We want our own AC servo motor for the small axes on our handling robots and feeders. We buy these in now, and both the price and the delivery hurt. I expect 6,000 a year, at no more than €160 each to build. Longer, stronger versions with the same mounting face will follow, so the tooling should carry over as far as it can.

It has to hold 1.2 N m at standstill, give 4 N m peak and 450 W rated, run mostly at up to 4,000 rpm and reach 6,000. The drives give three phases of up to 230 V. They read a two-pole resolver (7 V, 10 kHz) and a PTC chain, and U, V, W must turn the shaft clockwise seen from its end. The shaft gets 300 N sideways at its middle and 80 N along it. I want 15,000 hours without greasing. No holding brake. It works in dusty, splashed machines at up to 40 °C, with no fan, bolted to a metal plate. With the plugs on, the body must be IP65; IP54 will do where the shaft comes out. Insulation distances to IEC 60664-1.

It must fit our machines as they are: IEC FF100 face with an 80 j6 pilot 3 mm high and four M6 screws on a 100 mm circle, put in from the motor's side. Shaft end 14 j6 by 30 mm, 5 mm keyway, M4 thread in the end. Pulleys up to 55 mm across slide on right up to the mounting face. Our cables end in M23 plugs, six-pole for power and twelve-pole for signals. Axes sit side by side, so keep it within 95 mm wide, with the cables leaving upward. There's 130 mm behind the mounting face and 80 mm above the shaft's centre before the plugs. Keep it under 2.5 kg, because the arm carries it.

# The design

Distances run back from the mounting face unless stated.

**What the shaft load and the 130 mm ask for**

1. **Load cases.** The 300 N acts 15 mm in front of the face. With bearing centres at 8.5 and 84 mm, the front bearing takes 300 × 99 / 75.5 = 393 N and the rear one 93 N. The other cases are 80 N along the shaft, 4 N m peak and 6,000 rpm.

2. **Receptacles above the resolver.** The resolver is 16 mm long and sits behind the rear bearing. An M23 receptacle has a 25 mm square base. Placed behind the resolver, it would bring the length from 114.3 to about 139 mm, over the limit. So both stand on top of the rear shield, 31 mm apart, and share the resolver's length.

3. **Three-piece frame.** A cast cup would save a joint, but every longer version would need a new die. A housing cut from an extruded profile needs only a longer cut, and its die is cheap, which the €160 favours. A front flange and a rear shield centre in it on spigots 64 and 67 mm across. Dowels only set the angle.

**Torque from a 75 mm body**

4. **Active size.** The stator is 66 mm outside, 40 mm inside and 40 mm long. The bore holds 50,300 mm³, so 1.2 N m needs a shear of 1.2 / (2 × 50.3 × 10⁻⁶) = 12 kPa, reasonable without a fan. A 70 mm stator with a 71 mm rear seat would leave 38 − 2 − 35.5 = 0.5 mm of wall beside the rear M4 threads.

5. **Twelve teeth, eight poles, a coil on each tooth.** Separate teeth would pack more copper, but that means 72,000 small packs a year to join. One-piece sheets from a progressive die are cheaper, and a needle winds them through the slot mouths. Each coil has 54 turns of 0.5 mm wire and fills 63% of its space beside a 1.6 mm lane for the needle. Sheets of 0.35 mm would lose less at speed but need 114 a pack instead of 80, so cost decides for 0.5 mm.

6. **Rotor.** Sixteen neodymium magnets lie in two rows, 7.5° apart. Twelve slots and eight poles cog 24 times a turn, every 15°, so half a step between rows cancels the main part. At 6,000 rpm a 4.2 g magnet pulls with 0.0042 × 628² × 0.0176 = 29 N. Adhesive and a 0.25 mm glass bandage hold it, leaving a 0.45 mm gap to the stator.

7. **Current and voltage.** I estimate 0.57 N m per ampere and 35 V per 1,000 rpm, still to be tested. That gives 2.1 A for 1.2 N m and about 210 V at 6,000 rpm. Peak torque needs about 7.5 A.

8. **Heat.** Hot magnets are weaker, so 1.2 N m then takes 2.3 A, and the hot copper loses 3 × 2.3² × 2.16 Ω × 1.35 = 46 W. The four sides have about 0.03 m²; at 10 W/m²K and 60 K they shed 18 W. The rest must leave through the flange, so the stator is shrunk into aluminium and the rating assumes a metal plate. A thermistor on a coil of each phase trips at 130 °C.

**Holding the shaft**

9. **Front bearing 6202.** The 14 mm shaft end leads to a 15 mm bore. With 80 N plus the 40 N spring along the shaft, the equivalent load is about 450 N. (7,800 / 450)³ gives 5,200 million turns, or about 21,700 h at 4,000 rpm. The slimmer 6002, rated 5,850 N, would reach only about 9,000 h. A steel retainer clamps the outer ring; a shaft shoulder and a circlip hold the inner one.

10. **Rear bearing 6001.** It slides in its seat against a wave washer, so the shaft can grow with heat.

11. **Shaft in C45.** The highest nominal bending stress is 6.6 N m / 306 mm³ = 22 MPa, in the 14.6 mm grinding groove under the front bearing's rear edge.

**The mounting face and its screws**

12. **Room for the M6 heads.** Heads on the 100 mm circle reach in to 45 mm from the axis, but the body's corners stand at 46.7. Reliefs turned to 82 mm diameter leave 4 mm beside each head.

13. **Room for the pulley.** The pilot has a 62 mm recess whose floor lies 0.5 mm behind the mounting face, so a pulley clears the flange. The shaft's own shoulder is only about 0.35 mm wide, and a pulley with a larger chamfer in its bore would slip past it. So the shoulder lies 0.8 mm back and carries a steel stop ring, 22 mm across and flush with the mounting face. That leaves 1.1 mm of land in front of the circlip's groove, three times the groove's depth. Under the 4 kN of a tight M4 screw and a pulley with a 1 mm chamfer, a flat 0.8 mm ring would bend at about 1,100 MPa. The ring's rim therefore reaches back round the land and is 1.7 mm deep, which brings this to about 290 MPa. Thread locker keeps the ring on when there is no pulley.

**Keeping splashes out**

14. **Seals.** Each spigot has an O-ring. The rear screws start inside the sealed room but pass outside that O-ring, so each gets a bonded seal. A 1.5 mm cord in the lid runs inboard of its screws and is squeezed 23%. Thread locker seals the three retainer screws, which pass through the flange. The front bearing's own rubber seal closes the shaft passage; a separate lip seal would add length and friction, and I expect IP54 without it.

**Leads and zero angle**

15. Three phase leads run from a ring-shaped board behind the coil ends through grommets to the power receptacle. Each lead has a loop beside the resolver, so its contact can be latched in outside the motor. A collar on the lid keeps the loops off the turning nut. The earth lead has its own screw on a bare machined post.

16. The resolver turns by two spanner notches until it reads zero, then one ring under three screws locks it.

**Making 6,000 a year**

- Housing: 6063-T6 extrusion, sawn, turned, tapped.
- Front flange: A356 gravity die casting, since its thick plate must be sound where seats are turned.
- Rear shield and lid: A380 pressure die castings with draft; a core forms the shield's room.
- Shaft: turned, keyways milled, seats ground between centres.
- Stop ring: turned from cold-drawn C45 bar.
- Stator and rotor sheets: M400-50A, progressive dies. Retainer, resolver clamp and balancing discs: stamped.
- End insulators: moulded in PBT-GF30. Slot liners and wedges: polyester profiles cut to length.
- Lid gasket: moulded in nitrile. Connection board: FR4 with two copper layers.
- Bought: bearings, resolver, receptacles, magnets, wire, thermistors, seals, screws.

**Assembly and service**

1. Bake the stator pack, add liners and insulators, wind, push in wedges, bond on the thermistors, solder on the board, dip.
2. Heat the housing to 180 °C and drop the stator in from the rear, its groove over a pin.
3. Fit the rear shield, its sealed screws and the wave washer.
4. Press discs and core packs onto the shaft; add magnets and bandage; balance.
5. Fit retainer, bearings, circlip, stop ring and flange, then guide the rotor in.
6. Fit the resolver, receptacles and earth lead; set zero with 2 A through the windings; clamp.
7. Fit the lid. For service, it gives access to the resolver and the earth screw; the contacts come out with their receptacles.

**Check against the brief**

- 1.2 N m, 4 N m, 450 W at up to 40 °C: to be tested. 450 W at 4,000 rpm is 1.07 N m.
- 6,000 rpm on 230 V: to be tested. Only about 20 V is left, so expect little torque there.
- Shaft loads: met. Even if the groove raises 22 MPa of bending and 6.5 MPa of peak torsion fourfold, that is about 100 MPa, against about 290 MPa for C45 in rotating bending.
- 15,000 h: met for bearing fatigue, at about 21,700 h; grease life to be tested.
- Behind the face: met, 114.3 of 130 mm. Above the shaft's centre: met, 71 of 80 mm. Width: met, 85 of 95 mm. Holding brake: none, as asked.
- Mass: about 2.1 kg estimated, against 2.5 kg, to be weighed.
- FF100 face: met, with four 7 mm holes on a 100 mm circle and the pilot 3 mm high at j6, −0.007 to +0.012 mm. Left to itself the lathe may go 0.002 mm below that, so the finishing cut is corrected by gauging; that adds some time to each flange.
- Shaft end and M23 plugs: met, 14 j6 by 30 mm with 5 mm keyway and M4 thread; six and twelve poles. 55 mm pulleys: met in the 62 mm recess on the stop ring, with bore chamfers up to 1 mm: 290 MPa against about 410 MPa yield. Whether any pulley has a larger chamfer is still to be asked.
- Drive signals and clockwise phase order: met by the resolver, PTC chain and winding order; checked on each motor.
- IP65 and IP54: to be tested.
- IEC 60664-1: creepage from wire to iron is met, with at least 2.6 mm against 2.5. The way through air is no longer than that, so it misses the 3 mm for 4 kV surges; the slot liners' ends and lips must reach further before release. The rear shield's spigot ends 1 mm behind the board, too little air for a 230 V drive, so the board's copper stops 4 mm short of its rim, where the coils' pads end. The spigot's inner edge is 3.15 mm further out, which leaves √(3.15² + 1²) = 3.3 mm of air, against 3 mm for surges of 4 kV. The tracks get less room: the 4.5 mm between the pads and the board's bore, on both layers. They aren't in the model yet; their distances from each other and from the shield are to be worked out in the layout, then tested.
- Longer versions: met for profile, end castings and sheet dies; the shaft changes.
- €160: not costed; that needs suppliers' prices before release. The extruded housing, one-piece sheets and 0.5 mm steel serve it.

A trade-off I accept, and a fit still open:

- The front screws' counterbores open the pilot's edge in four gaps about 4.7 mm wide.
- At the loosest fit, the stator's grip is gone with the housing at 110 °C. The pin then takes 4 N m / 32.5 mm = 123 N, but heat passes less well. The pack needs a closer tolerance or more shrink, with the housing's stress worked out.

design.py (build123d, millimetres) builds the pieces and their assembly, and ends with product, the parts list, where each made piece names the folder of its shop programs. Its other words: bodies: what moves as one, the first standing still; joins: how the copies of a body hold; joints: a tree, each at 0 in the pose drawn; flexible: thin and springy; cables: drawn only; order: each copy with the way it comes from, and how far; show: about six seconds of the product at work; stands: false if it is held, hung or bolted down; mounted: what a wall, door or bench holds; in_place: wound, tied or threaded where it sits; yearly: how many are made in a year; spec: the ratings, loads, sizes and flows of such a product; drives: what moves each axis; tools: tool points with their payload; tolerances: datums, sizes and fits that matter, by piece. Part 1 of 2:

FILE: design.py
"""Brushless AC servo motor: 85 flange, 12 slots, 8 poles, resolver, 1.2 N m.

Pieces are drawn with z along the shaft and y toward the connectors; z = 0 is the mounting face.
"""
import math
from functools import cache

from build123d import *


# Mounting flange: IEC 60072 FF100, pilot 80 j6, four holes for M6
FLANGE = 85
FLANGE_T = 10
FLANGE_CORNER_D = 114
FLANGE_EDGE = 0.4
PILOT_D, PILOT_H = 80, 3
PILOT_BAND, PILOT_RUN_OUT = (-0.007, 0.012), 0.08  # j6; the finishing cut is corrected by gauging
RECESS_D, RECESS_Z, RECESS_R = 62, -0.5, 1.5  # the floor lies behind the stop ring's face, so that a hub clears it
MOUNT_PCD, MOUNT_D, MOUNT_ANGLE = 100, 7, 45
THROAT_D = 28  # the opening in front of the bearing
LEAD_IN = 0.5
MOUTH = 0.3  # chamfer at the mouth of a hole
FLANGE_POCKET_R, FLANGE_WEB = (21, 26.8), 4.5
FLANGE_RIB, FLANGE_SCREW_RIB = 3, 9

# Body section
BODY = 75
BODY_CORNER, BODY_EDGE_R = 9, 0.8
GROOVE_FROM, GROOVE_TO, GROOVE_DEPTH = 12, 18.5, 1.2
RELIEF_D, RELIEF_Z, RELIEF_R = 82, -47, 12  # room for the mounting bolts
SEAM_Z = -83.5
SEAM_EDGE = 0.3
REAR_Z = -111

# Spigots and their O-rings
FRONT_SEAT_D, REAR_SEAT_D = 64, 67
SPIGOT_L, SPIGOT_PLAY = 5.5, 0.03
SPIGOT_WALL = 3.2
CORD = 1.5
RING_GROOVE_AT, RING_GROOVE_W, RING_GROOVE_DEPTH = 1.8, 2.1, 1.15

# Screws and dowels
PITCH = {2.5: 0.45, 3: 0.5, 4: 0.7}
CLEARANCE = {2.5: 2.9, 3: 3.4, 4: 4.5}
FRONT_SCREW_PCD, FRONT_SCREW_ANGLE = 74, 57
FRONT_SCREW_BORE, FRONT_SCREW_Z = 7.5, -5
RETAINER_PCD, RETAINER_ANGLE = 48, 30
RETAINER_SCREW_BORE, RETAINER_SCREW_Z = 6, -5
REAR_SCREW_PCD, REAR_SCREW_ANGLE, REAR_SCREW_Z = 76, 40, -90  # mirrored about both axes
SPOT_FACE_D, SPOT_FACE_DEPTH = 7.6, 0.5
SEAL_BORE, SEAL_WEB_D, SEAL_D, SEAL_T, SEAL_LIP = 4.5, 5.4, 7, 1, 0.15  # bonded seal M4 under each rear screw
HOUSING_THREAD = 12.5
DOWEL_D, DOWEL_L, DOWEL_OUT, DOWEL_SLIP_D = 3, 8, 3, 3.2  # the spigots centre, the dowels only clock
FRONT_DOWEL_ANGLE, REAR_DOWEL_ANGLE = 217, 238
DRILL_POINT, REAM_STOCK, REAM_SHORT = 140, 0.2, 0.5

# Bearings: bore, outside, width, inner ring's outside
FRONT_BEARING, FRONT_BEARING_Z = (15, 35, 11, 21.4), -3  # 6202
REAR_BEARING, REAR_BEARING_Z = (12, 28, 8, 17.1), -80  # 6001
BEARING_GRIP, BEARING_PLAY = 0.01, 0.01  # k5 on the shaft, H7 in the seat
BEARING_SEAL_D, BEARING_SEAL_T = 30.5, 1
BALL_SHARE, TRACK_PLAY = 0.28, 0.03  # a ball's radius against the ring's section
RETAINER_D, RETAINER_BORE, RETAINER_T = 56, 30, 3
RETAINER_NIP = 0.15  # more than the 0.12 tolerance of the bearing's width; screws to 0.45 N m
CIRCLIP_T, CIRCLIP_GROOVE_D, CIRCLIP_GROOVE_W = 1, 14.3, 1.1  # DIN 471 15 x 1
CIRCLIP_LUG, CIRCLIP_LUG_W, CIRCLIP_BACK, CIRCLIP_GAP, CIRCLIP_HOLE = 3.6, 3.4, 2.2, 3.3, 1.7
WAVE_OD, WAVE_ID, WAVE_T, WAVE_H = 27.6, 23, 0.3, 1.4  # 40 N at this fitted height
WAVE_BITE = 0.3  # 2.6 high when free, but drawn only this far into the ring that it presses

# Stator
SLOTS = 12
SHEET, SHEETS = 0.5, 80
STACK_Z = -27.5  # leaves 3 of air between the coils and the retainer
STATOR_D, STATOR_BORE, STATOR_UNDERCUT = 66, 40, 1
STATOR_SHRINK = 0.12  # goes in at 180 C; 0.05 is left with the housing at 110 C
STATOR_BAND, STATOR_SEAT_BAND = (-0.045, 0.04), (-0.01, 0.01)
STATOR_PIN_Z, STATOR_PIN_L, STATOR_PIN_IN, STATOR_PIN_GRIP = -64.5, 5, 1, 0.02  # clocks the pack; its hole lies under the nameplate
STATOR_NOTCH_W, STATOR_NOTCH_DEPTH = 3.2, 1.2
TOOTH_W = 5.2
SLOT_IN, SLOT_OUT, SLOT_APEX = 21.2, 29.3, 30.1  # SLOT_OUT counts along the tooth, the others along the slot
SLOT_MOUTH, SLOT_R, PUNCH_R = 2.4, 0.6, 0.25
PEGS, PEG_PCD, PEG_HOLE, PEG_D, PEG_L = 6, 61.2, 1.8, 1.5, 3
# Creepage from wire to iron is 2.8 round the liner's ends and round its lips; IEC 60664-1 asks 2.5 at 250 V
LINER_T, LINER_OUT, LINER_MOUTH = 0.3, 2.6, 1.8
WEDGE_T, WEDGE_W, WEDGE_PLAY = 0.5, 5, 0.2
INSULATOR_D, INSULATOR_BORE, INSULATOR_T = 63.2, 40.2, 3.4
INSULATOR_WALL, INSULATOR_H, INSULATOR_LIP, INSULATOR_LIP_H = 1.3, 7.9, 1.5, 5.9
INSULATOR_REBATE, INSULATOR_EDGE, INSULATOR_DRAFT = 2.8, 0.3, 0.6  # the rebate takes the liner's end
# 54 turns of 0.5 wire, 0.566 over its enamel, fill 13.6 of a coil side's 21.7 mm2 (63%); the needle's lane stays free
COIL_IN, NEEDLE_GAP, WIRE_D, TURNS, COIL_OHMS = 22, 1.6, 0.5, 54, 0.54
COIL_END_R, COIL_END_SPAN = 26.5, 10  # the two wire ends: radius, degrees apart
BOARD_D, BOARD_BORE, BOARD_T = 63, 42, 1.6
BOARD_COIL_HOLE, BOARD_LEAD_HOLE = 1, 1.4
PHASES = "UWV"  # tooth by tooth, anticlockwise from the shaft end, so that the sequence U, V, W turns the shaft clockwise (IEC 60034-8)
PHASE_ANGLES, SENSOR_ANGLE = (-15, 15, 45), 135
SENSOR_TEETH = (5, 6, 7)  # one bead on a coil of each phase: V, U, W
SENSOR_W, SENSOR_T, SENSOR_L, SENSOR_WALL, BEAD_L = 3, 2.2, 5.5, 0.5, 2.5  # over a bead's two sleeves
SENSOR_FROM, SENSOR_RISE = 22.8, 35  # along the tooth; degrees round the coil's bend

# Rotor
POLES, STAGGER = 8, 7.5
CORE_BORE, CORE_GRIP = 18, 0.04
CORE_BORE_BAND = (-0.035, 0.02)
CORE_FLAT, CORE_D = 16.3, 36
CORE_HOLE_PCD, CORE_HOLE_D = 25.4, 3.5
MAGNET_W, MAGNET_T, MAGNET_EDGE, MAGNET_PLAY = 12, 3, 1.1, 0.1
MAGNET_L = 19.5  # two fit between the discs of the shortest pack
BANDAGE_T = 0.25
DISC_T, DISC_HOLES, DISC_HOLE_PCD, DISC_HOLE_D = 2.5, 8, 28, 3
TAB_WAY_W, TAB_WAY_DEPTH, TAB_PLAY = 3, 1.4, 0.1
TAB_FLARE, TAB_FLARE_L = 0.8, 3  # on each side, finds a pack's tab

# Shaft end: IEC 60072 14 j6 x 30, keyway DIN 6885, an M4 thread behind a 60 degree centre in its end
SHAFT_D, SHAFT_L, SHAFT_EDGE, SHOULDER_EDGE = 14, 30, 1, 0.15
SHAFT_BAND, SHAFT_RUN_OUT = (-0.003, 0.008), 0.025  # j6
END_CENTRE_D = 5
KEYWAY_W, KEYWAY_DEPTH = 5, 3
KEYWAY_L = 25
END_THREAD = 10
STOP_D, STOP_BORE, STOP_LIP = 22, 14.1, 0.8  # the ring that stops a pulley; its lip leaves 1.1 of land in front of the circlip's groove
STOP_RIM_BORE, STOP_RIM = 15.2, 1.7  # the rim reaches back round that land
COLLAR_D, NECK_D = 20, 15
UNDERCUT_DEPTH = 0.2  # run-out for the grinding wheel
NUT_THREAD, NUT_PITCH, NUT_AF, NUT_T = 8, 1, 13, 4
THREAD_RELIEF_D, THREAD_RELIEF_W = 6.5, 2.2
TAIL_Z, TAIL_CENTRE_D = -110.5, 3

# Rear shield, inside
DRAFT_OUT, DRAFT_IN = 1, 2
WALL_Z, FLOOR_Z = -83, -87
ROOM_WALL, ROOM_R = 3.2, 3
BEARING_BOSS_D = 34
LIP_D = 22
RESOLVER_BOSS_D = 42
LEAD_WAY_D = 5
GROMMET_BORE, GROMMET_RIM_D, GROMMET_RIM = 3, 6.5, 1
POST_D, PAD_D, ROOT_R = 6, 10, 1
RIB_H, RIB_SIDE = 8.3, 2.5  # under the connectors' screws, whose holes stay blind
SAVER_W, SAVER_SPAN, SAVER_Z = 6, (24.5, 30), -106  # cores out the post of each lid screw
EARTH_AT, EARTH_Z, EARTH_ANGLE = (13, -26.5), -101, 0
SHIELD_THREAD = 7.5

# Lid: it seats metal on metal, and its gasket runs inboard of each screw
LID_T, LID_CORNER_R, LID_EDGE_R = 3.3, 1.2, 0.5
LID_SCREW_PCD, LID_SINK_D = 65.6, 6.8
LID_PILOT_W, LID_PILOT_H, LID_PILOT_PLAY = 2, 2, 0.2
LID_RECESS_D, LID_RECESS_DEPTH = 20, 0.8  # clears the shaft's tail
LID_GUARD_D, LID_GUARD_W, LID_GUARD_GAP = 26, 1.5, 0.4  # a collar up to the resolver's back keeps the leads off the turning nut
LID_GROOVE_W, LID_GROOVE_DEPTH = 1.9, 1.15  # squeezes the 70 Shore A cord by 23% and is 81% full
GASKET_LAND, GASKET_DETOUR, GASKET_BEND_IN, GASKET_BEND_OUT = 1, 3.6, 2.5, 3  # from the cord's middle

# Resolver, size 15
RESOLVER_Z, RESOLVER_L = -91, 16
RESOLVER_D, RESOLVER_RIM, RESOLVER_BODY_D, RESOLVER_BORE = 37, 5, 34, 21
RESOLVER_ROTOR_D, RESOLVER_ROTOR_L, RESOLVER_SEAT_D = 20.4, 15, 10
RESOLVER_PLAY = 0.02
RESOLVER_NOTCH_W, RESOLVER_NOTCH_DEPTH = 2, 1.5  # for the pin spanner that turns it to zero
KEY_B, KEY_H, KEY_L, KEY_CHAMFER = 3, 3, 10, 0.2  # DIN 6885 A
KEY_Z, KEY_SHAFT_DEPTH, KEY_HUB_DEPTH = -98, 1.8, 1.4
CLAMP_PCD, CLAMP_ANGLE, CLAMP_BORE, CLAMP_T, CLAMP_NIP = 44, 75, 34.6, 1.5, 0.15
CLAMP_EAR, CLAMP_FLANK = (27, 4), (24, 20)  # the outline's corners: distance from the axis, radius

# M23 x 1 receptacles; heights count from the body's top
PLUG_Z, PLUG_SPAN = -96.5, 31
PLUG_WAY_D, PLUG_WAY_DEPTH = 18, 10.5
PLUG_THREAD_D, PLUG_PITCH, PLUG_ROOT_D, PLUG_COLLAR_D = 23, 1, 22.6, 23.6
PLUG_RING_D, PLUG_CORD = 21.4, 1.5
BASE, BASE_TOP, BASE_R, BASE_SCREWS = 25, 2.8, 2, 20
CONNECTOR_SCREW_L, BASE_THREAD = 8, 6
BASE_GASKET_T, BASE_GAP = 0.6, 0.5  # squeezed by 17%
PEDESTAL_D, PEDESTAL_FLATS, PEDESTAL_TOP, PEDESTAL_FLUTE_D = 26, 24.6, 16.5, 5.2
POWER_TOP, POWER_NOSE_D, POWER_BORE, POWER_THREAD, POWER_RING_Z = 33.5, 21.8, 19.6, (20, 27), 18.1
POWER_PIN_D, POWER_PIN_PCD, POWER_PIN_Z, POWER_INSERT_Z = 2, 11.5, (3, 32.5), (7, 21)
SIGNAL_TOP, SIGNAL_BORE, SIGNAL_THREAD, SIGNAL_RING_Z = 23, 20.4, (12.5, 22.5), 8.7
SIGNAL_NECK_D, SIGNAL_NECK_TOP, SIGNAL_FLATS_H, SIGNAL_MARK_W = 22.5, 6.5, 1.5, 2.5
SIGNAL_PIN_D, SIGNAL_PIN_PCD, SIGNAL_PIN_Z, SIGNAL_INSERT_Z = 1, (13, 5), (-3, 17), (0.5, 10)
INSERT_D, INSERT_SKIRT = 17, 1

# Earth terminal
LUG_D, LUG_HOLE, LUG_T, LUG_NECK, LUG_BARREL_D, LUG_BARREL_L = 5.7, 3.2, 0.75, 4.2, 3.3, 4.8
WASHER_D, WASHER_BORE, WASHER_T, WASHER_SPLIT = 6.2, 3.6, 0.8, 0.25  # DIN 127 B M3, pressed flat

LABEL_L, LABEL_H, LABEL_T, LABEL_R, LABEL_Z = 35, 22, 0.15, 1.5, -64.5


def tan(angle):
    return math.tan(math.radians(angle))


def polar(radius, angle):
    return radius * math.cos(math.radians(angle)), radius * math.sin(math.radians(angle))


def bolt_circle(pcd, count, first=0):
    return [polar(pcd / 2, first + 360 * i / count) for i in range(count)]


# Sizes that follow from those above
AXIS_HEIGHT = FLANGE / 2
STACK_L = SHEET * SHEETS
STACK_END_Z = STACK_Z - STACK_L
SLOT_PITCH = 360 / SLOTS
FRONT_SHOULDER_Z = FRONT_BEARING_Z - FRONT_BEARING[2]
BOSS_Z = FRONT_SHOULDER_Z + RETAINER_NIP
CORE_SEAT_Z, CORE_SEAT_END_Z = STACK_Z + DISC_T, STACK_END_Z - DISC_T - 1
ROTOR_D = 2 * (CORE_FLAT + MAGNET_T)
BOARD_Z = STACK_END_Z - INSULATOR_H - BOARD_T
SPRING_SEAT_Z = REAR_BEARING_Z - REAR_BEARING[2] - WAVE_H
CLAMP_Z = RESOLVER_Z - RESOLVER_RIM
RESOLVER_BOSS_Z = CLAMP_Z + CLAMP_NIP
NUT_Z = RESOLVER_Z - RESOLVER_ROTOR_L
KEY_FLOOR = RESOLVER_SEAT_D / 2 - KEY_SHAFT_DEPTH
LID_Z = REAR_Z - LID_T
LID_GUARD_H = RESOLVER_Z - RESOLVER_L - REAR_Z - LID_GUARD_GAP
COIL_W, COIL_L, COIL_OUT = TOOTH_W + 2 * LINER_T, STACK_L + 2 * INSULATOR_T, SLOT_OUT - LINER_T  # a coil's window and its outer face
REAR_INSET = (SEAM_Z - REAR_Z) * tan(DRAFT_OUT)
MOUNT_HOLES = bolt_circle(MOUNT_PCD, 4, MOUNT_ANGLE)
FRONT_SCREWS = bolt_circle(FRONT_SCREW_PCD, 4, FRONT_SCREW_ANGLE)
RETAINER_SCREWS = bolt_circle(RETAINER_PCD, 3, RETAINER_ANGLE)
REAR_SCREWS = [polar(REAR_SCREW_PCD / 2, middle + side * REAR_SCREW_ANGLE) for middle in (0, 180) for side in (-1, 1)]
LID_SCREWS = bolt_circle(LID_SCREW_PCD, 4)
LID_POST_R = LID_SCREW_PCD / 2 - GASKET_DETOUR - GASKET_LAND
CLAMP_SCREWS = bolt_circle(CLAMP_PCD, 3, CLAMP_ANGLE)
FRONT_DOWEL = polar(FRONT_SCREW_PCD / 2, FRONT_DOWEL_ANGLE)
REAR_DOWEL = polar(REAR_SCREW_PCD / 2, REAR_DOWEL_ANGLE)
PEG_HOLES = bolt_circle(PEG_PCD, PEGS, SLOT_PITCH)
CORE_HOLES = bolt_circle(CORE_HOLE_PCD, POLES, STAGGER / 2)
BALANCE_HOLES = bolt_circle(DISC_HOLE_PCD, DISC_HOLES)
COIL_ENDS = [[polar(COIL_END_R, k * SLOT_PITCH + side * COIL_END_SPAN / 2) for side in (-1, 1)] for k in range(SLOTS)]
PHASE_PADS = [polar(COIL_END_R, angle) for angle in PHASE_ANGLES]
LEAD_WAYS = [*PHASE_PADS, polar(COIL_END_R, SENSOR_ANGLE)]
BASE_HOLES = [(sx * BASE_SCREWS / 2, sy * BASE_SCREWS / 2) for sx, sy in ((1, 1), (-1, 1), (-1, -1), (1, -1))]
POWER_PIN_NAMES = ("PE", "2", "1", "6", "5", "4")  # 4 and 5 stay free for a brake
POWER_PINS = bolt_circle(POWER_PIN_PCD, len(POWER_PIN_NAMES))
SIGNAL_PINS = bolt_circle(SIGNAL_PIN_PCD[0], 9) + bolt_circle(SIGNAL_PIN_PCD[1], 3, 60)


# Sketches and cutters that several pieces share


def outline(points, plane=Plane.XY):
    """A closed outline through points (x, y); a third number rounds that corner."""
    with BuildSketch(plane) as shape:
        Polygon(*[p[:2] for p in points], align=None)
        for radius in sorted({p[2] for p in points if len(p) == 3}):
            corners = [p[:2] for p in points if p[2:] == (radius,)]
            fillet([v for v in shape.vertices() if any(math.dist((v.X, v.Y), c) < 1e-5 for c in corners)], radius)
    return shape.sketch


def half_section(*points):
    """The outline (radius, z) of a round feature."""
    return outline(points, Plane.XZ)


def level(z):
    return Plane.XY.offset(z)


def mirrored(points):
    """The points, then the same below the x axis on the way back."""
    return points + [(p[0], -p[1], *p[2:]) for p in reversed(points)]


def turned_by(points, angle):
    c, s = polar(1, angle)
    return [(p[0] * c - p[1] * s, p[0] * s + p[1] * c, *p[2:]) for p in points]


def drill_depth(size, thread):
    return thread + 2 * PITCH[size]


def blind_hole(d, depth, core_d, core_depth):
    """A chamfered hole down from z = 0, over a smaller drilled one that ends in the drill's point."""
    with BuildPart() as hole:
        revolve(half_section((0, 0), (d / 2 + MOUTH, 0), (d / 2, -MOUTH), (d / 2, -depth), (core_d / 2, -depth), (core_d / 2, -core_depth),
                             (0, -core_depth - core_d / 2 / tan(DRILL_POINT / 2))), Axis.Z)
    return hole.part


def tapped_hole(size, thread):
    return blind_hole(size, thread, size - PITCH[size], drill_depth(size, thread))


def dowel_seat():
    depth = DOWEL_L - DOWEL_OUT
    return blind_hole(DOWEL_D, depth, DOWEL_D - REAM_STOCK, depth + REAM_SHORT)


def dowel_socket():
    """The drilled hole that takes a dowel's free end."""
    r, depth = DOWEL_SLIP_D / 2, DOWEL_OUT + LEAD_IN
    with BuildPart() as hole:
        revolve(half_section((0, 0), (r + MOUTH, 0), (r, -MOUTH), (r, -depth), (0, -depth - r / tan(DRILL_POINT / 2))), Axis.Z)
    return hole.part


def through_hole(d, depth, counterbore=0, counterbore_depth=0):
    """A chamfered hole down from z = 0, with or without a counterbore."""
    mouth = (counterbore or d) / 2
    step = [(mouth, -counterbore_depth), (d / 2, -counterbore_depth)] if counterbore else []
    with BuildPart() as hole:
        revolve(half_section((0, 0), (mouth + MOUTH, 0), (mouth, -MOUTH), *step, (d / 2, -depth), (0, -depth)), Axis.Z)
    return hole.part


def facing_back(point, z):
    """A place on a face that looks toward -z."""
    return Location((*point, z), (180, 0, 0))


def on_top(x, z):
    """A place on the body's top face."""
    return Location((x, BODY / 2, z), (-90, 0, 0))


def on_side(z):
    """A place in the middle of the side that bears the nameplate."""
    return Location((BODY / 2, 0, z), (0, 90, 0))


def spigot_wall(seat_d, face_z, way):
    """The outside of a spigot from its root to its tip, with the O-ring's groove and a lead-in."""
    r, groove_end = (seat_d - SPIGOT_PLAY) / 2, RING_GROOVE_AT + RING_GROOVE_W
    floor = seat_d / 2 - RING_GROOVE_DEPTH
    steps = [(r, 0), (r, RING_GROOVE_AT), (floor, RING_GROOVE_AT), (floor, groove_end), (r, groove_end), (r, SPIGOT_L - LEAD_IN), (r - LEAD_IN, SPIGOT_L)]
    return [(radius, face_z + way * along) for radius, along in steps]


def body_corners(inset=0, top=BODY / 2, grooves=True):
    """The body's section: a chamfered square with two grooves in its left and right sides."""
    half, diagonal = BODY / 2 - inset, BODY - BODY_CORNER - inset * math.sqrt(2)
    low, high, floor = GROOVE_FROM - inset * tan(22.5), GROOVE_TO + inset * tan(22.5), half - GROOVE_DEPTH
    groove = [(half, low), (floor, low + GROOVE_DEPTH), (floor, high - GROOVE_DEPTH), (half, high)] if grooves else []
    side = mirrored(groove + [(half, diagonal - half)])
    right = [(diagonal - half, -half), *sorted(side, key=lambda p: p[1]), (diagonal - top, top)]
    return [(x, y, BODY_EDGE_R) for x, y in right + [(-x, y) for x, y in reversed(right)]]


# Frame


def flange_plate(front=0, back=-FLANGE_T):
    """The square plate with its clipped corners, drafted from the mounting face."""
    with BuildPart() as plate:
        for z in (front, back):
            with BuildSketch(level(z)):
                inset = -z * tan(DRAFT_OUT)
                Rectangle(FLANGE - 2 * inset, FLANGE - 2 * inset)
                Circle(FLANGE_CORNER_D / 2 - inset, mode=Mode.INTERSECT)
        loft(ruled=True)
    return plate.part


@cache
def flange_pockets():
    """Six cored pockets between the bearing boss and the spigot, with a rib under each retainer screw."""
    depth = -FLANGE_WEB - BOSS_Z + 3
    with BuildPart() as pockets:
        with BuildSketch(level(-FLANGE_WEB)) as floor:
            Circle(FLANGE_POCKET_R[1])
            Circle(FLANGE_POCKET_R[0] + depth * tan(DRAFT_IN), mode=Mode.SUBTRACT)
            for rib, first in ((FLANGE_SCREW_RIB, RETAINER_ANGLE), (FLANGE_RIB, RETAINER_ANGLE + 60)):
                with PolarLocations(RETAINER_PCD / 2, 3, first):
                    Rectangle(RETAINER_PCD / 2, rib + depth * tan(DRAFT_IN), mode=Mode.SUBTRACT)
            fillet(floor.vertices(), 2 * ROOT_R)
        extrude(amount=-depth, taper=-DRAFT_IN - 0.5)
        fillet(pockets.edges().group_by(Axis.Z)[-1], ROOT_R)
    return pockets.part


def flange_bore():
    """From the recess in the pilot through the bearing seat to the spigot's tip."""
    seat, tip = (FRONT_BEARING[1] + BEARING_PLAY) / 2, -FLANGE_T - SPIGOT_L
    inside = FRONT_SEAT_D / 2 - SPIGOT_WALL
    return [(RECESS_D / 2 + LEAD_IN, PILOT_H), (RECESS_D / 2, PILOT_H - LEAD_IN), (RECESS_D / 2, RECESS_Z, RECESS_R), (THROAT_D / 2 + LEAD_IN, RECESS_Z),
            (THROAT_D / 2, RECESS_Z - LEAD_IN), (THROAT_D / 2, FRONT_BEARING_Z), (seat, FRONT_BEARING_Z), (seat, BOSS_Z + LEAD_IN), (seat + LEAD_IN, BOSS_Z), (inside, BOSS_Z), (inside, tip)]


def make_front_flange():
    tip = -FLANGE_T - SPIGOT_L
    with BuildPart() as flange:
        add(flange_plate())
        chamfer(flange.edges().group_by(Axis.Z)[-1], FLANGE_EDGE)
        revolve(half_section((0, PILOT_H), (PILOT_D / 2 - LEAD_IN, PILOT_H), (PILOT_D / 2, PILOT_H - LEAD_IN), (PILOT_D / 2, 0), (0, 0)), Axis.Z)
        revolve(half_section((0, -FLANGE_T), *spigot_wall(FRONT_SEAT_D, -FLANGE_T, -1), (0, tip)), Axis.Z)
        revolve(half_section((0, PILOT_H), *flange_bore(), (0, tip)), Axis.Z, mode=Mode.SUBTRACT)
        add(flange_pockets(), mode=Mode.SUBTRACT)
        with Locations(*MOUNT_HOLES):
            add(through_hole(MOUNT_D, FLANGE_T), mode=Mode.SUBTRACT)
        with Locations(*[(*at, PILOT_H) for at in FRONT_SCREWS]):
            add(through_hole(CLEARANCE[4], PILOT_H + FLANGE_T, FRONT_SCREW_BORE, PILOT_H - FRONT_SCREW_Z), mode=Mode.SUBTRACT)
        with Locations(*[(*at, RECESS_Z) for at in RETAINER_SCREWS]):
            add(through_hole(CLEARANCE[3], RECESS_Z - BOSS_Z, RETAINER_SCREW_BORE, RECESS_Z - RETAINER_SCREW_Z), mode=Mode.SUBTRACT)
        with Locations(facing_back(FRONT_DOWEL, -FLANGE_T)):
            add(dowel_socket(), mode=Mode.SUBTRACT)
    return flange.part


def housing_bore():
    """From the front: the flange's seat, the stator's shoulder and seat, the rear shield's seat."""
    front, stator, rear, step = FRONT_SEAT_D / 2, STATOR_D / 2, REAR_SEAT_D / 2, SEAM_Z + SPIGOT_L + 1
    ramp = LEAD_IN / tan(25)  # lets the O-rings and the stator in
    return [(front + LEAD_IN, -FLANGE_T), (front, -FLANGE_T - ramp), (front, STACK_Z), (stator, STACK_Z), (stator, step + ramp), (rear, step),
            (rear, SEAM_Z + ramp), (rear + LEAD_IN, SEAM_Z)]


def make_housing():
    r = RELIEF_D / 2
    with BuildPart() as housing:
        extrude(outline(body_corners(), level(SEAM_Z)), -FLANGE_T - SEAM_Z, dir=(0, 0, 1))
        chamfer(housing.edges().group_by(Axis.Z)[0], SEAM_EDGE)
        with BuildSketch(Plane.XZ):  # the corner reliefs
            with BuildLine():
                Polyline((r + RELIEF_R, RELIEF_Z - RELIEF_R), (r + RELIEF_R, 0), (r, 0), (r, RELIEF_Z))
                RadiusArc((r, RELIEF_Z), (r + RELIEF_R, RELIEF_Z - RELIEF_R), -RELIEF_R)
            make_face()
        revolve(axis=Axis.Z, mode=Mode.SUBTRACT)
        revolve(half_section((0, -FLANGE_T), *housing_bore(), (0, SEAM_Z)), Axis.Z, mode=Mode.SUBTRACT)
        with Locations((0, 0, STACK_Z)):  # an undercut lets the pack's edge reach its shoulder
            Cylinder(STATOR_D / 2 + UNDERCUT_DEPTH, STATOR_UNDERCUT, align=(Align.CENTER, Align.CENTER, Align.MAX), mode=Mode.SUBTRACT)
        with Locations(*[(*at, -FLANGE_T) for at in FRONT_SCREWS], *[facing_back(at, SEAM_Z) for at in REAR_SCREWS]):
            add(tapped_hole(4, HOUSING_THREAD), mode=Mode.SUBTRACT)
        with Locations((*FRONT_DOWEL, -FLANGE_T), facing_back(REAR_DOWEL, SEAM_Z)):
            add(dowel_seat(), mode=Mode.SUBTRACT)
        with Locations(on_side(STATOR_PIN_Z)):
            add(through_hole(DOWEL_D - STATOR_PIN_GRIP, (BODY - STATOR_D) / 2 + 1), mode=Mode.SUBTRACT)
    return housing.part


def wall_corners(inset=0):
    """One side of the shield's wall at the rear face, from the inside: a corner, the post of a lid screw, a corner."""
    half = BODY / 2 - REAR_INSET - ROOM_WALL - inset
    diagonal = BODY - BODY_CORNER - (REAR_INSET + ROOM_WALL + inset) * math.sqrt(2)
    past = GASKET_LAND + inset
    flank = GASKET_DETOUR + past
    return mirrored([(half, half - diagonal, ROOM_R - inset), (half, -flank, GASKET_BEND_OUT - past), (LID_POST_R - inset, -flank, GASKET_BEND_IN + past)])


def gasket_corners(inset=0):
    """The line of the lid's gasket."""
    return [p for k in range(4) for p in turned_by(wall_corners(inset - GASKET_LAND), 90 * k)]


def room_corners(inset=0):
    """The resolver's room at the shield's rear face; its top wall has a rib under each row of the connectors' screws."""
    side = wall_corners(inset)
    diagonal, top, rib = side[-1][0] + side[-1][1], side[-1][0], BODY / 2 - RIB_H - inset
    outer, inner = (PLUG_SPAN + BASE_SCREWS) / 2 - RIB_SIDE - inset, (PLUG_SPAN - BASE_SCREWS) / 2 + RIB_SIDE + inset
    roof = [(diagonal - rib, rib, ROOM_R - inset), (outer, rib, ROOT_R + inset), (outer, top, 2 * ROOT_R - inset), (inner, top, 2 * ROOT_R - inset), (inner, LID_POST_R - inset, ROOT_R + inset)]
    return side + roof + [(-x, y, r) for x, y, r in reversed(roof)] + turned_by(side, 180) + turned_by(side, 270)


def post(d, top_z):
    """A drafted boss that rises from the room's floor."""
    foot, sunk = d / 2 + (FLOOR_Z - top_z) * tan(DRAFT_IN), FLOOR_Z + 0.1
    with BuildPart() as boss:
        revolve(half_section((0, top_z), (d / 2, top_z), (foot, sunk, ROOT_R), (foot + 2, sunk), (foot + 2, FLOOR_Z + 1), (0, FLOOR_Z + 1)), Axis.Z)
    return boss.part


def shield_room(stock=0):
    """What the die's core leaves free behind the bearing wall, with the four openings for the leads."""
    with BuildPart() as room:
        loft([outline(room_corners((z - REAR_Z) * tan(DRAFT_IN)), level(z)) for z in (FLOOR_Z, REAR_Z - stock)], ruled=True)
        fillet(room.edges().group_by(Axis.Z)[-1], ROOT_R)
        for d, top_z, places in ((RESOLVER_BOSS_D, RESOLVER_BOSS_Z - stock, [(0, 0)]), (POST_D, RESOLVER_BOSS_Z - stock, CLAMP_SCREWS),
                                 (POST_D, EARTH_Z - stock, [EARTH_AT]), (PAD_D, REAR_SCREW_Z - SPOT_FACE_DEPTH, REAR_SCREWS + [REAR_DOWEL])):
            with Locations(*places):
                add(post(d, top_z), mode=Mode.SUBTRACT)
        with BuildSketch(level(WALL_Z)):
            with Locations(*LEAD_WAYS):
                Circle(LEAD_WAY_D / 2)
        extrude(amount=FLOOR_Z - WALL_Z - ROOT_R, taper=-2 * DRAFT_IN)
    return room.part


def metal_savers():
    """Four cores from the front, through the bearing wall and along the posts of the lid screws."""
    with BuildPart() as savers:
        with BuildSketch(level(WALL_Z + ROOT_R)):
            with PolarLocations(sum(SAVER_SPAN) / 2, len(LID_SCREWS)):
                RectangleRounded(SAVER_SPAN[1] - SAVER_SPAN[0], SAVER_W, 2 * ROOT_R)
        extrude(amount=SAVER_Z - WALL_Z - ROOT_R, taper=DRAFT_IN)
        fillet(savers.edges().group_by(Axis.Z)[0], 0.8 * ROOT_R)
    return savers.part


def shield_bore():
    """From the front: bearing seat, the wave washer's shoulder, resolver seat."""
    seat, resolver, mouth = (REAR_BEARING[1] + BEARING_PLAY) / 2, RESOLVER_D / 2, REAR_BEARING_Z + LEAD_IN
    return [(seat + LEAD_IN, mouth), (seat, REAR_BEARING_Z), (seat, SPRING_SEAT_Z), (LIP_D / 2, SPRING_SEAT_Z), (LIP_D / 2, RESOLVER_Z), (resolver, RESOLVER_Z),
            (resolver, RESOLVER_BOSS_Z + MOUTH), (resolver + MOUTH, RESOLVER_BOSS_Z)]


def shield_trough(stock=0):
    """The cast faces between bearing boss and spigot, from the boss's top outward."""
    boss_z, tip_z = REAR_BEARING_Z + LEAD_IN + stock, SEAM_Z + SPIGOT_L + stock
    boss, spigot, lean = BEARING_BOSS_D / 2, REAR_SEAT_D / 2 - SPIGOT_WALL, tan(2 * DRAFT_IN)
    return [(boss - (boss_z - WALL_Z) * lean, boss_z), (boss, WALL_Z, ROOT_R), (spigot, WALL_Z, 0.8 * ROOT_R), (spigot + (tip_z - WALL_Z) * lean, tip_z)]


def make_rear_shield():
    mouth = REAR_BEARING_Z + LEAD_IN
    plugs = [on_top(side * PLUG_SPAN / 2, PLUG_Z) for side in (-1, 1)]
    with BuildPart() as shield:
        loft([outline(body_corners(), level(SEAM_Z)), outline(body_corners(REAR_INSET), level(REAR_Z))], ruled=True)
        revolve(half_section((0, SEAM_Z), (0, mouth), *shield_trough(), *reversed(spigot_wall(REAR_SEAT_D, SEAM_Z, 1))), Axis.Z)
        add([shield_room(), metal_savers()], mode=Mode.SUBTRACT)
        revolve(half_section((0, mouth), *shield_bore(), (0, RESOLVER_BOSS_Z)), Axis.Z, mode=Mode.SUBTRACT)
        with Locations(*[(*at, REAR_SCREW_Z) for at in REAR_SCREWS]):
            Cylinder(CLEARANCE[4] / 2, SEAM_Z - REAR_SCREW_Z, align=(Align.CENTER, Align.CENTER, Align.MIN), mode=Mode.SUBTRACT)
            Cylinder(SPOT_FACE_D / 2, 2 * SPOT_FACE_DEPTH, align=(Align.CENTER, Align.CENTER, Align.MAX), mode=Mode.SUBTRACT)  # for the bonded seals
        with Locations(*[facing_back(at, REAR_Z) for at in LID_SCREWS], *[facing_back(at, RESOLVER_BOSS_Z) for at in CLAMP_SCREWS], facing_back(EARTH_AT, EARTH_Z)):
            add(tapped_hole(3, SHIELD_THREAD), mode=Mode.SUBTRACT)
        with Locations((*REAR_DOWEL, SEAM_Z)):
            add(dowel_socket(), mode=Mode.SUBTRACT)
        with Locations(*plugs):
            add(through_hole(PLUG_WAY_D, PLUG_WAY_DEPTH), mode=Mode.SUBTRACT)
            with Locations(*BASE_HOLES):
                add(tapped_hole(2.5, BASE_THREAD), mode=Mode.SUBTRACT)
    return shield.part


def lid_corners(inset=0):
    return [(x, y, LID_CORNER_R) for x, y, _ in body_corners(REAR_INSET + inset, BODY / 2 - inset, grooves=False)]


def make_lid():
    """z = 0 is the face that lies on the shield; the pilot centres it between the four posts, and the guard shuts the shaft's tail in."""
    pilot, lean = LID_POST_R - LID_PILOT_PLAY, tan(4 * DRAFT_IN)
    foot = LID_GUARD_W / 2 + LID_GUARD_H * lean
    with BuildPart() as lid:
        loft([outline(lid_corners(-z * tan(1.5 * DRAFT_IN)), level(z)) for z in (0, -LID_T)], ruled=True)
        fillet(lid.edges().group_by(Axis.Z)[0], LID_EDGE_R)
        revolve(half_section((pilot, 0), (pilot - LID_PILOT_H * lean, LID_PILOT_H, LEAD_IN), (pilot - LID_PILOT_W, LID_PILOT_H, LEAD_IN),
                             (pilot - LID_PILOT_W - LID_PILOT_H * lean, 0)), Axis.Z)
        flank = [(LID_GUARD_W / 2, LID_GUARD_H, LEAD_IN), (foot, 0, ROOT_R), (foot + ROOT_R, 0), (foot + ROOT_R, -ROOT_R)]
        revolve(half_section(*[(LID_GUARD_D / 2 + side * across, *rest) for side in (1, -1) for across, *rest in flank[::side]]), Axis.Z)
        with BuildSketch():  # the gasket's groove
            add(outline(gasket_corners(-LID_GROOVE_W / 2)))
            add(outline(gasket_corners(LID_GROOVE_W / 2)), mode=Mode.SUBTRACT)
        extrude(amount=-LID_GROOVE_DEPTH, mode=Mode.SUBTRACT)
        Cone(LID_RECESS_D / 2 - LID_RECESS_DEPTH, LID_RECESS_D / 2, LID_RECESS_DEPTH, align=(Align.CENTER, Align.CENTER, Align.MAX), mode=Mode.SUBTRACT)
        with Locations(*[facing_back(at, -LID_T) for at in LID_SCREWS]):
            CounterSinkHole(CLEARANCE[3] / 2, LID_SINK_D / 2, counter_sink_angle=90)
    return lid.part


def make_lid_gasket():
    line = outline(gasket_corners()).wire()
    with BuildPart() as gasket:
        with BuildSketch(Plane(line @ 0, z_dir=line % 0, x_dir=(0, 0, 1))):
            Circle(CORD / 2)
        sweep(path=line)
    return gasket.part


def make_bearing_retainer():
    with BuildPart() as retainer:
        with BuildSketch():
            Circle(RETAINER_D / 2)
            Circle(RETAINER_BORE / 2, mode=Mode.SUBTRACT)
            with Locations(*RETAINER_SCREWS):
                Circle(3 / 2, mode=Mode.SUBTRACT)  # M3
        extrude(amount=RETAINER_T)
    return retainer.part


def clamp_corners():
    return [(*polar(reach, CLAMP_ANGLE + 60 * k), radius) for k, (reach, radius) in enumerate([CLAMP_EAR, CLAMP_FLANK] * len(CLAMP_SCREWS))]


def make_resolver_clamp():
    """One ring for all three screws: it can't turn with them and drag the resolver off its zero."""
    with BuildPart() as clamp:
        with BuildSketch():
            add(outline(clamp_corners()))
            Circle(CLAMP_BORE / 2, mode=Mode.SUBTRACT)
            with Locations(*CLAMP_SCREWS):
                Circle(CLEARANCE[3] / 2, mode=Mode.SUBTRACT)
        extrude(amount=CLAMP_T)
    return clamp.part


# Stator


def slot_corners(inset=0):
    """The upper half of a slot that lies along +x: from the shoe along the tooth, then square to the tooth toward the slot's middle."""
    cos, sin = polar(1, SLOT_PITCH / 2)
    shoe, flank, root, apex = SLOT_IN + inset, TOOTH_W / 2 + inset, SLOT_OUT - inset, SLOT_APEX - inset
    points = [(shoe, (shoe * sin - flank) / cos), (root * cos + flank * sin, root * sin - flank * cos), (apex, (root - apex * cos) / sin)]
    return [(x, y, SLOT_R - inset) for x, y in points]


def slot_outline(inset=0):
    """A slot with its mouth for the winding needle."""
    mouth = SLOT_MOUTH / 2 - inset
    return mirrored([(STATOR_BORE / 2 - 1, mouth), (SLOT_IN + inset, mouth, PUNCH_R), *slot_corners(inset)])


def notch_corners():
    """The notch behind the tooth on +x; down the pack it makes the groove that runs over the housing's pin."""
    return mirrored([(STATOR_D / 2 + 1, STATOR_NOTCH_W / 2), (STATOR_D / 2 - STATOR_NOTCH_DEPTH, STATOR_NOTCH_W / 2, PUNCH_R)])


def make_stator_lamination():
    with BuildPart() as lamination:
        with BuildSketch():
            Circle((STATOR_D + STATOR_SHRINK) / 2)
            Circle(STATOR_BORE / 2, mode=Mode.SUBTRACT)
            with PolarLocations(0, SLOTS, SLOT_PITCH / 2):
                add(outline(slot_outline()), mode=Mode.SUBTRACT)
            with Locations(*PEG_HOLES):
                Circle(PEG_HOLE / 2, mode=Mode.SUBTRACT)
            add(outline(notch_corners()), mode=Mode.SUBTRACT)
        extrude(amount=SHEET)
    return lamination.part


def liner_corners(inset):
    return mirrored([(SLOT_IN + inset, LINER_MOUTH / 2), *slot_corners(inset)])


def make_slot_liner():
    with BuildPart() as liner:
        extrude(outline(liner_corners(0) + liner_corners(LINER_T)[::-1]), STACK_L / 2 + LINER_OUT, both=True)
    return liner.part


def wedge_corners():
    head = SLOT_IN + LINER_T
    return mirrored([(head, WEDGE_W / 2), (head + WEDGE_T, WEDGE_W / 2), (head + WEDGE_T, WEDGE_T / 2, PUNCH_R), (SLOT_APEX - LINER_T - WEDGE_PLAY, WEDGE_T / 2)])


def make_slot_wedge():
    """A tee, pushed in after winding: its head shuts the slot over the liner's lips, its web parts the two phases."""
    with BuildPart() as wedge:
        extrude(outline(wedge_corners()), COIL_L / 2, both=True)
    return wedge.part


def liner_rebate():
    with BuildPart() as rebate:
        extrude(outline(slot_outline()), INSULATOR_REBATE, dir=(0, 0, 1))
    return rebate.part


def make_end_insulator():
    """It laps over the liners' ends, and the wire bends over its chamfered edges."""
    inner, outer, lean = INSULATOR_BORE / 2, INSULATOR_D / 2, tan(INSULATOR_DRAFT)
    lip, wall, eased = inner + INSULATOR_LIP, outer - INSULATOR_WALL, LINER_T - INSULATOR_EDGE
    steps = [(INSULATOR_REBATE, LINER_T), (INSULATOR_T - INSULATOR_EDGE, LINER_T), (INSULATOR_T, eased), (INSULATOR_H, eased - (INSULATOR_H - INSULATOR_T) * lean)]
    with BuildPart() as insulator:
        revolve(half_section((inner, 0), (outer, 0), (outer - INSULATOR_H * lean, INSULATOR_H), (wall + INSULATOR_H * lean, INSULATOR_H), (wall, INSULATOR_T, 0.4),
                             (lip, INSULATOR_T, 0.4), (lip - INSULATOR_LIP_H * lean, INSULATOR_LIP_H), (inner + INSULATOR_LIP_H * lean, INSULATOR_LIP_H)), Axis.Z)
        with BuildPart(mode=Mode.PRIVATE) as window:
            loft([outline(slot_outline(inset), level(z)) for z, inset in steps], ruled=True)
            add(liner_rebate())
        with PolarLocations(0, SLOTS, SLOT_PITCH / 2):
            add(window.part, mode=Mode.SUBTRACT)
        with Locations(*[facing_back(at, 0) for at in PEG_HOLES]):
            Cone(PEG_D / 2, PEG_D / 2 - 0.1, PEG_L, align=(Align.CENTER, Align.CENTER, Align.MIN))
    return insulator.part


def coil_build(x):
    """A coil's thickness at x along its tooth, from the liner to the needle's lane."""
    return x * tan(SLOT_PITCH / 2) - NEEDLE_GAP / 2 / math.cos(math.radians(SLOT_PITCH / 2)) - COIL_W / 2


def make_coil():
    # All turns on the tooth along +x, drawn as one ring with its two wire ends
    with BuildPart() as coil:
        for x in (COIL_IN, COIL_OUT):
            build = coil_build(x)
            with BuildSketch(Plane.YZ.offset(x)):
                RectangleRounded(COIL_W + 2 * build, COIL_L + 2 * build, build)
        loft(ruled=True)
        Box(STATOR_D, COIL_W, COIL_L, mode=Mode.SUBTRACT)
        with BuildSketch(level(-COIL_L / 2 - 1)):  # pulled taut, the ends lie against their holes' walls
            with PolarLocations(COIL_END_R - (BOARD_COIL_HOLE - WIRE_D) / 2, 2, -COIL_END_SPAN / 2, COIL_END_SPAN, endpoint=True):
                Circle(WIRE_D / 2)
        extrude(amount=INSULATOR_T - INSULATOR_H - BOARD_T)
    return coil.part


def make_connection_board():
    with BuildPart() as board:
        with BuildSketch():
            Circle(BOARD_D / 2)
            Circle(BOARD_BORE / 2, mode=Mode.SUBTRACT)
            for d, places in ((BOARD_COIL_HOLE, sum(COIL_ENDS, [])), (BOARD_LEAD_HOLE, PHASE_PADS)):
                with Locations(*places):
                    Circle(d / 2, mode=Mode.SUBTRACT)
        extrude(amount=BOARD_T)
    return board.part


def make_thermistor():
    with BuildPart() as bead:
        with BuildSketch(level(SENSOR_L - SENSOR_WALL)):
            SlotOverall(SENSOR_W - 2 * SENSOR_WALL, SENSOR_T - 2 * SENSOR_WALL)
        extrude(amount=-BEAD_L)
    return bead.part


def make_thermistor_cap():
    # Two shrunk sleeves, one over the other, drawn as one
    with BuildPart() as cap:
        with BuildSketch():
            SlotOverall(SENSOR_W, SENSOR_T)
        extrude(amount=SENSOR_L)
        with BuildSketch():
            SlotOverall(SENSOR_W - 2 * SENSOR_WALL, SENSOR_T - 2 * SENSOR_WALL)
        extrude(amount=SENSOR_L - SENSOR_WALL, mode=Mode.SUBTRACT)
    return cap.part


# Rotor


def shaft_front(stock=0):
    """The shaft's outline from the output end to the collar; stock stays on the ground seats."""
    end, seat = SHAFT_D / 2 + stock, (FRONT_BEARING[0] + BEARING_GRIP) / 2 + stock
    return [(end - SHAFT_EDGE - stock, SHAFT_L), (end, SHAFT_L - SHAFT_EDGE - stock), (end, -STOP_LIP), (seat - SHOULDER_EDGE - stock, -STOP_LIP), (seat, -STOP_LIP - SHOULDER_EDGE - stock),
            (seat, FRONT_SHOULDER_Z), (COLLAR_D / 2 - MOUTH, FRONT_SHOULDER_Z), (COLLAR_D / 2, FRONT_SHOULDER_Z - MOUTH)]


def shaft_rear(stock=0):
    """The outline from the tail to the collar: thread, resolver seat, bearing seat, neck, core seat.."""
    thread, seat_z = NUT_THREAD / 2, NUT_Z + THREAD_RELIEF_W
    points = [(thread - 0.8, TAIL_Z), (thread, TAIL_Z + 0.8), (thread, seat_z)]
    for d, ground, start, end in ((RESOLVER_SEAT_D - RESOLVER_PLAY, stock, seat_z, RESOLVER_Z), (REAR_BEARING[0] + BEARING_GRIP, stock, RESOLVER_Z, REAR_BEARING_Z),
                                  (NECK_D, 0, REAR_BEARING_Z, CORE_SEAT_END_Z), (CORE_BORE + CORE_GRIP, stock, CORE_SEAT_END_Z, CORE_SEAT_Z)):
        points += [(d / 2 - MOUTH, start), (d / 2 + ground, start + MOUTH + ground), (d / 2 + ground, end)]
    return points + [(COLLAR_D / 2, CORE_SEAT_Z)]


# Grooves in the shaft: floor diameter, lower z, width
FRONT_GROOVES = [(CIRCLIP_GROOVE_D, FRONT_BEARING_Z, CIRCLIP_GROOVE_W)] + [
    (d - 2 * UNDERCUT_DEPTH, z, CIRCLIP_GROOVE_W) for d, z in ((SHAFT_D, -STOP_LIP), (FRONT_BEARING[0], FRONT_SHOULDER_Z))]
REAR_GROOVES = [(THREAD_RELIEF_D, NUT_Z, THREAD_RELIEF_W)] + [
    (d - 2 * UNDERCUT_DEPTH, z - CIRCLIP_GROOVE_W, CIRCLIP_GROOVE_W) for d, z in ((RESOLVER_SEAT_D, RESOLVER_Z), (REAR_BEARING[0], REAR_BEARING_Z), (CORE_BORE, CORE_SEAT_Z))]
# Open keyways: floor radius, one flank as (half width, z) from the round end's centre to the open end
KEYWAYS = [(SHAFT_D / 2 - KEYWAY_DEPTH, [(KEYWAY_W / 2, SHAFT_L - KEYWAY_L + KEYWAY_W / 2), (KEYWAY_W / 2, SHAFT_L + KEYWAY_W / 2)]),
           (CORE_BORE / 2 - TAB_WAY_DEPTH, [(TAB_WAY_W / 2, STACK_Z), (TAB_WAY_W / 2, CORE_SEAT_END_Z + TAB_FLARE_L), (TAB_WAY_W / 2 + TAB_FLARE, CORE_SEAT_END_Z)])]

def make_shaft():
    centre = [(0, TAIL_Z + TAIL_CENTRE_D / 2 / tan(30)), (TAIL_CENTRE_D / 2, TAIL_Z)]
    end_centre = [(0, SHAFT_L - END_CENTRE_D / 2 / tan(30)), (END_CENTRE_D / 2, SHAFT_L)]
    with BuildPart() as shaft:
        revolve(half_section(*end_centre, *shaft_front(), *reversed(centre + shaft_rear())), Axis.Z)
        for d, z, width in FRONT_GROOVES + REAR_GROOVES:
            revolve(half_section((d / 2, z), (COLLAR_D, z), (COLLAR_D, z + width), (d / 2, z + width)), Axis.Z, mode=Mode.SUBTRACT)
        for floor, flank in KEYWAYS:
            with BuildSketch(Plane.XZ.offset(floor)):
                add(outline(flank + [(-half, z) for half, z in reversed(flank)]))
                with Locations((0, flank[0][1])):
                    Circle(flank[0][0])
            extrude(amount=COLLAR_D, mode=Mode.SUBTRACT)
        with BuildSketch(Plane.XZ.offset(KEY_FLOOR)):  # in line with the core's tab, so that the resolver's angle to the magnets is always the same
            with Locations((0, KEY_Z)):
                SlotOverall(KEY_L, KEY_B, rotation=90)
        extrude(amount=KEY_H, mode=Mode.SUBTRACT)
        with Locations((0, 0, SHAFT_L)):
            add(tapped_hole(4, END_THREAD), mode=Mode.SUBTRACT)
    return shaft.part


def make_stop_ring():
    """It widens the shaft's shoulder for a pulley; z = 0 is the face that the pulley meets."""
    bore, rim_bore, outside = STOP_BORE / 2, STOP_RIM_BORE / 2, STOP_D / 2
    with BuildPart() as ring:
        revolve(half_section((bore, 0), (outside - MOUTH, 0), (outside, -MOUTH), (outside, -STOP_RIM), (rim_bore, -STOP_RIM), (rim_bore, -STOP_LIP), (bore, -STOP_LIP)), Axis.Z)
    return ring.part


def magnet_seat():
    """The flat for one magnet along +x, between two nibs."""
    half = (MAGNET_W + MAGNET_PLAY) / 2
    return mirrored([(CORE_D / 2 + 1, half), (CORE_FLAT, half)])


def make_rotor_lamination():
    """The poles lie half the stagger off the tab, so a pack that is turned over is staggered."""
    with BuildPart() as lamination:
        with BuildSketch():
            Circle(CORE_D / 2)
            Circle(CORE_BORE / 2, mode=Mode.SUBTRACT)
            with Locations((0, TAB_WAY_DEPTH - TAB_PLAY - CORE_BORE / 2)):
                Rectangle(TAB_WAY_W - TAB_PLAY, 2 * TAB_WAY_DEPTH, align=(Align.CENTER, Align.MAX))
            with PolarLocations(0, POLES, STAGGER / 2):
                add(outline(magnet_seat()), mode=Mode.SUBTRACT)
            with Locations(*CORE_HOLES):
                Circle(CORE_HOLE_D / 2, mode=Mode.SUBTRACT)
        extrude(amount=SHEET)
    return lamination.part


def make_magnet():
    half = MAGNET_W / 2
    with BuildPart() as magnet:
        with BuildSketch():
            with BuildLine():
                Polyline((MAGNET_EDGE, half), (0, half), (0, -half), (MAGNET_EDGE, -half))
                ThreePointArc((MAGNET_EDGE, -half), (MAGNET_T, 0), (MAGNET_EDGE, half))
            make_face()
        extrude(amount=MAGNET_L / 2, both=True)
    return magnet.part


def make_balancing_disc():
    with BuildPart() as disc:
        with BuildSketch():
            Circle(ROTOR_D / 2)
            Circle(CORE_BORE / 2, mode=Mode.SUBTRACT)
            with Locations(*BALANCE_HOLES):  # take the balancing weights
                Circle(DISC_HOLE_D / 2, mode=Mode.SUBTRACT)
        extrude(amount=DISC_T)
    return disc.part


def tube(outside, bore, start, end):
    with BuildPart() as ring:
        with BuildSketch(level(start)):
            Circle(outside / 2)
            Circle(bore / 2, mode=Mode.SUBTRACT)
        extrude(amount=end - start)
    return ring.part


def make_bandage():
    return tube(ROTOR_D + 2 * BANDAGE_T, ROTOR_D, 0, STACK_L + 2 * DISC_T)


# Bought: bearings and their springs


def ball_track(bearing, play=0):
    """The ring that the balls sweep; it runs in the inner ring's groove."""
    bore, outside, width, _ = bearing
    with BuildPart() as track:
        with Locations((0, 0, width / 2)):
            Torus((bore + outside) / 4, BALL_SHARE * (outside - bore) / 2 + play)
    return track.part


def make_inner_ring(bearing):
    bore, _, width, shoulder = bearing
    with BuildPart() as ring:
        add(tube(shoulder, bore, 0, width))
        chamfer(ring.edges().filter_by(GeomType.CIRCLE).group_by(SortBy.RADIUS)[0], MOUTH)
        add(ball_track(bearing, TRACK_PLAY), mode=Mode.SUBTRACT)
    return ring.part


def make_outer_ring(bearing, seal_d=0):
    """seal_d is the recess for a seal in each face."""
    # Balls and cage are drawn as one with the outer ring
    _, outside, width, shoulder = bearing
    with BuildPart() as ring:
        add(tube(outside, shoulder + 0.1, 0, width))
        chamfer(ring.edges().filter_by(GeomType.CIRCLE).group_by(SortBy.RADIUS)[-1], MOUTH)
        add(ball_track(bearing))
        if seal_d:
            with Locations((0, 0, 0), (0, 0, width)):
                Cylinder(seal_d / 2, 2 * BEARING_SEAL_T, mode=Mode.SUBTRACT)
    return ring.part


def make_bearing_seal():
    lip, rim, face = FRONT_BEARING[3] / 2 + 0.05, BEARING_SEAL_D / 2, BEARING_SEAL_T - 0.15
    with BuildPart() as seal:
        revolve(half_section((lip, 0), (rim, 0), (rim, face), (lip + 1.4, face), (lip + 1, face / 2), (lip + 0.6, face), (lip, face)), Axis.Z)
    return seal.part


def make_circlip():
    inner, across = CIRCLIP_GROOVE_D / 2, (CIRCLIP_GAP + CIRCLIP_LUG_W) / 2
    down = math.sqrt((inner + CIRCLIP_LUG - CIRCLIP_HOLE) ** 2 - across**2)
    with BuildPart() as ring:
        with BuildSketch() as flat:
            with Locations((0, 0.2 * CIRCLIP_BACK)):
                Circle(inner + 0.8 * CIRCLIP_BACK)  # off centre: the ring thins toward its lugs
            with Locations((-across, -0.6 * inner), (across, -0.6 * inner)):
                Rectangle(CIRCLIP_LUG_W, inner + CIRCLIP_LUG, align=(Align.CENTER, Align.MAX))
            Circle(inner + CIRCLIP_LUG, mode=Mode.INTERSECT)
            Circle(inner, mode=Mode.SUBTRACT)
            Rectangle(CIRCLIP_GAP, inner + 2 * CIRCLIP_LUG, align=(Align.CENTER, Align.MAX), mode=Mode.SUBTRACT)
            fillet(flat.vertices(), 0.15 * CIRCLIP_BACK)
            with Locations((-across, -down), (across, -down)):
                Circle(CIRCLIP_HOLE / 2, mode=Mode.SUBTRACT)
        extrude(amount=CIRCLIP_T)
    return ring.part


def make_wave_washer():
    wave = (WAVE_H + WAVE_BITE - WAVE_T) / 2
    rims = [Edge.make_spline([(*polar(d / 2, a), wave + polar(wave, 3 * a)[0]) for a in range(0, 360, 10)], periodic=True) for d in (WAVE_ID, WAVE_OD)]
    with BuildPart() as washer:
        extrude(Face.make_surface_from_curves(*rims), amount=WAVE_T, dir=(0, 0, 1))
    return washer.part


def make_o_ring(bore, cord):
    with BuildPart() as ring:
        Torus((bore + cord) / 2, cord / 2)
    return ring.part


def make_bonded_seal_ring():
    return tube(SEAL_D, SEAL_WEB_D, 0, SEAL_T)


def make_bonded_seal_lip():
    bore, web = SEAL_BORE / 2, SEAL_WEB_D / 2
    face = [(bore, 0.3 * SEAL_T), (bore + (web - bore) / 4, -SEAL_LIP), ((bore + web) / 2, -SEAL_LIP), (web, 0)]
    with BuildPart() as lip:
        revolve(half_section(*face, *[(r, SEAL_T - z) for r, z in reversed(face)]), Axis.Z)
    return lip.part


# Bought: resolver


def make_resolver_stator():
    rim, body, bore = (RESOLVER_D - RESOLVER_PLAY) / 2, RESOLVER_BODY_D / 2, RESOLVER_BORE / 2
    with BuildPart() as stator:
        revolve(half_section((bore + 4, 0), (rim - MOUTH, 0), (rim, -MOUTH), (rim, -RESOLVER_RIM), (body, -RESOLVER_RIM), (body, -RESOLVER_L, 0.5), (bore + 1, -RESOLVER_L),
                             (bore, 1 - RESOLVER_L), (bore, -1), (bore + 4, -1)), Axis.Z)
        with Locations((0, body, -RESOLVER_L), (0, -body, -RESOLVER_L)):
            Box(RESOLVER_NOTCH_W, 2 * RESOLVER_NOTCH_W, 2 * RESOLVER_NOTCH_DEPTH, mode=Mode.SUBTRACT)
    return stator.part


def make_resolver_rotor():
    """A sleeve with the rotary transformer's spool and the wound pole pack."""
    bore, outside, end = RESOLVER_SEAT_D / 2, RESOLVER_ROTOR_D / 2, -RESOLVER_ROTOR_L
    sleeve = bore + 2.5
    with BuildPart() as rotor:
        revolve(half_section((bore, 0), (sleeve, 0), (sleeve, -1.5), (outside, -1.5), (outside, -6), (sleeve + 1, -6), (sleeve + 1, -8), (outside, -8), (outside, end + 2),
                             (sleeve, end + 2), (sleeve, end), (bore, end)), Axis.Z)
        Box(KEY_B + RESOLVER_PLAY, bore + KEY_HUB_DEPTH, RESOLVER_ROTOR_L, align=(Align.CENTER, Align.MAX, Align.MAX), mode=Mode.SUBTRACT)
    return rotor.part


def make_resolver_key():
    with BuildPart() as key:
        with BuildSketch():
            SlotOverall(KEY_L, KEY_B)
        extrude(amount=KEY_H)
        chamfer(key.faces().sort_by(Axis.Z)[0].edges() + key.faces().sort_by(Axis.Z)[-1].edges(), KEY_CHAMFER)
    return key.part


# Connectors; z = 0 is the body's top


def base_plate(start, end, bore, draft=0):
    """The square flange of an M23 receptacle."""
    with BuildPart() as plate:
        with BuildSketch(level(start)):
            RectangleRounded(BASE, BASE, BASE_R)
            Circle(bore / 2, mode=Mode.SUBTRACT)
            with Locations(*BASE_HOLES):
                Circle(CLEARANCE[2.5] / 2, mode=Mode.SUBTRACT)
        extrude(amount=end - start, taper=draft)
    return plate.part


def make_connector_gasket():
    return base_plate(0, BASE_GASKET_T, PLUG_WAY_D)
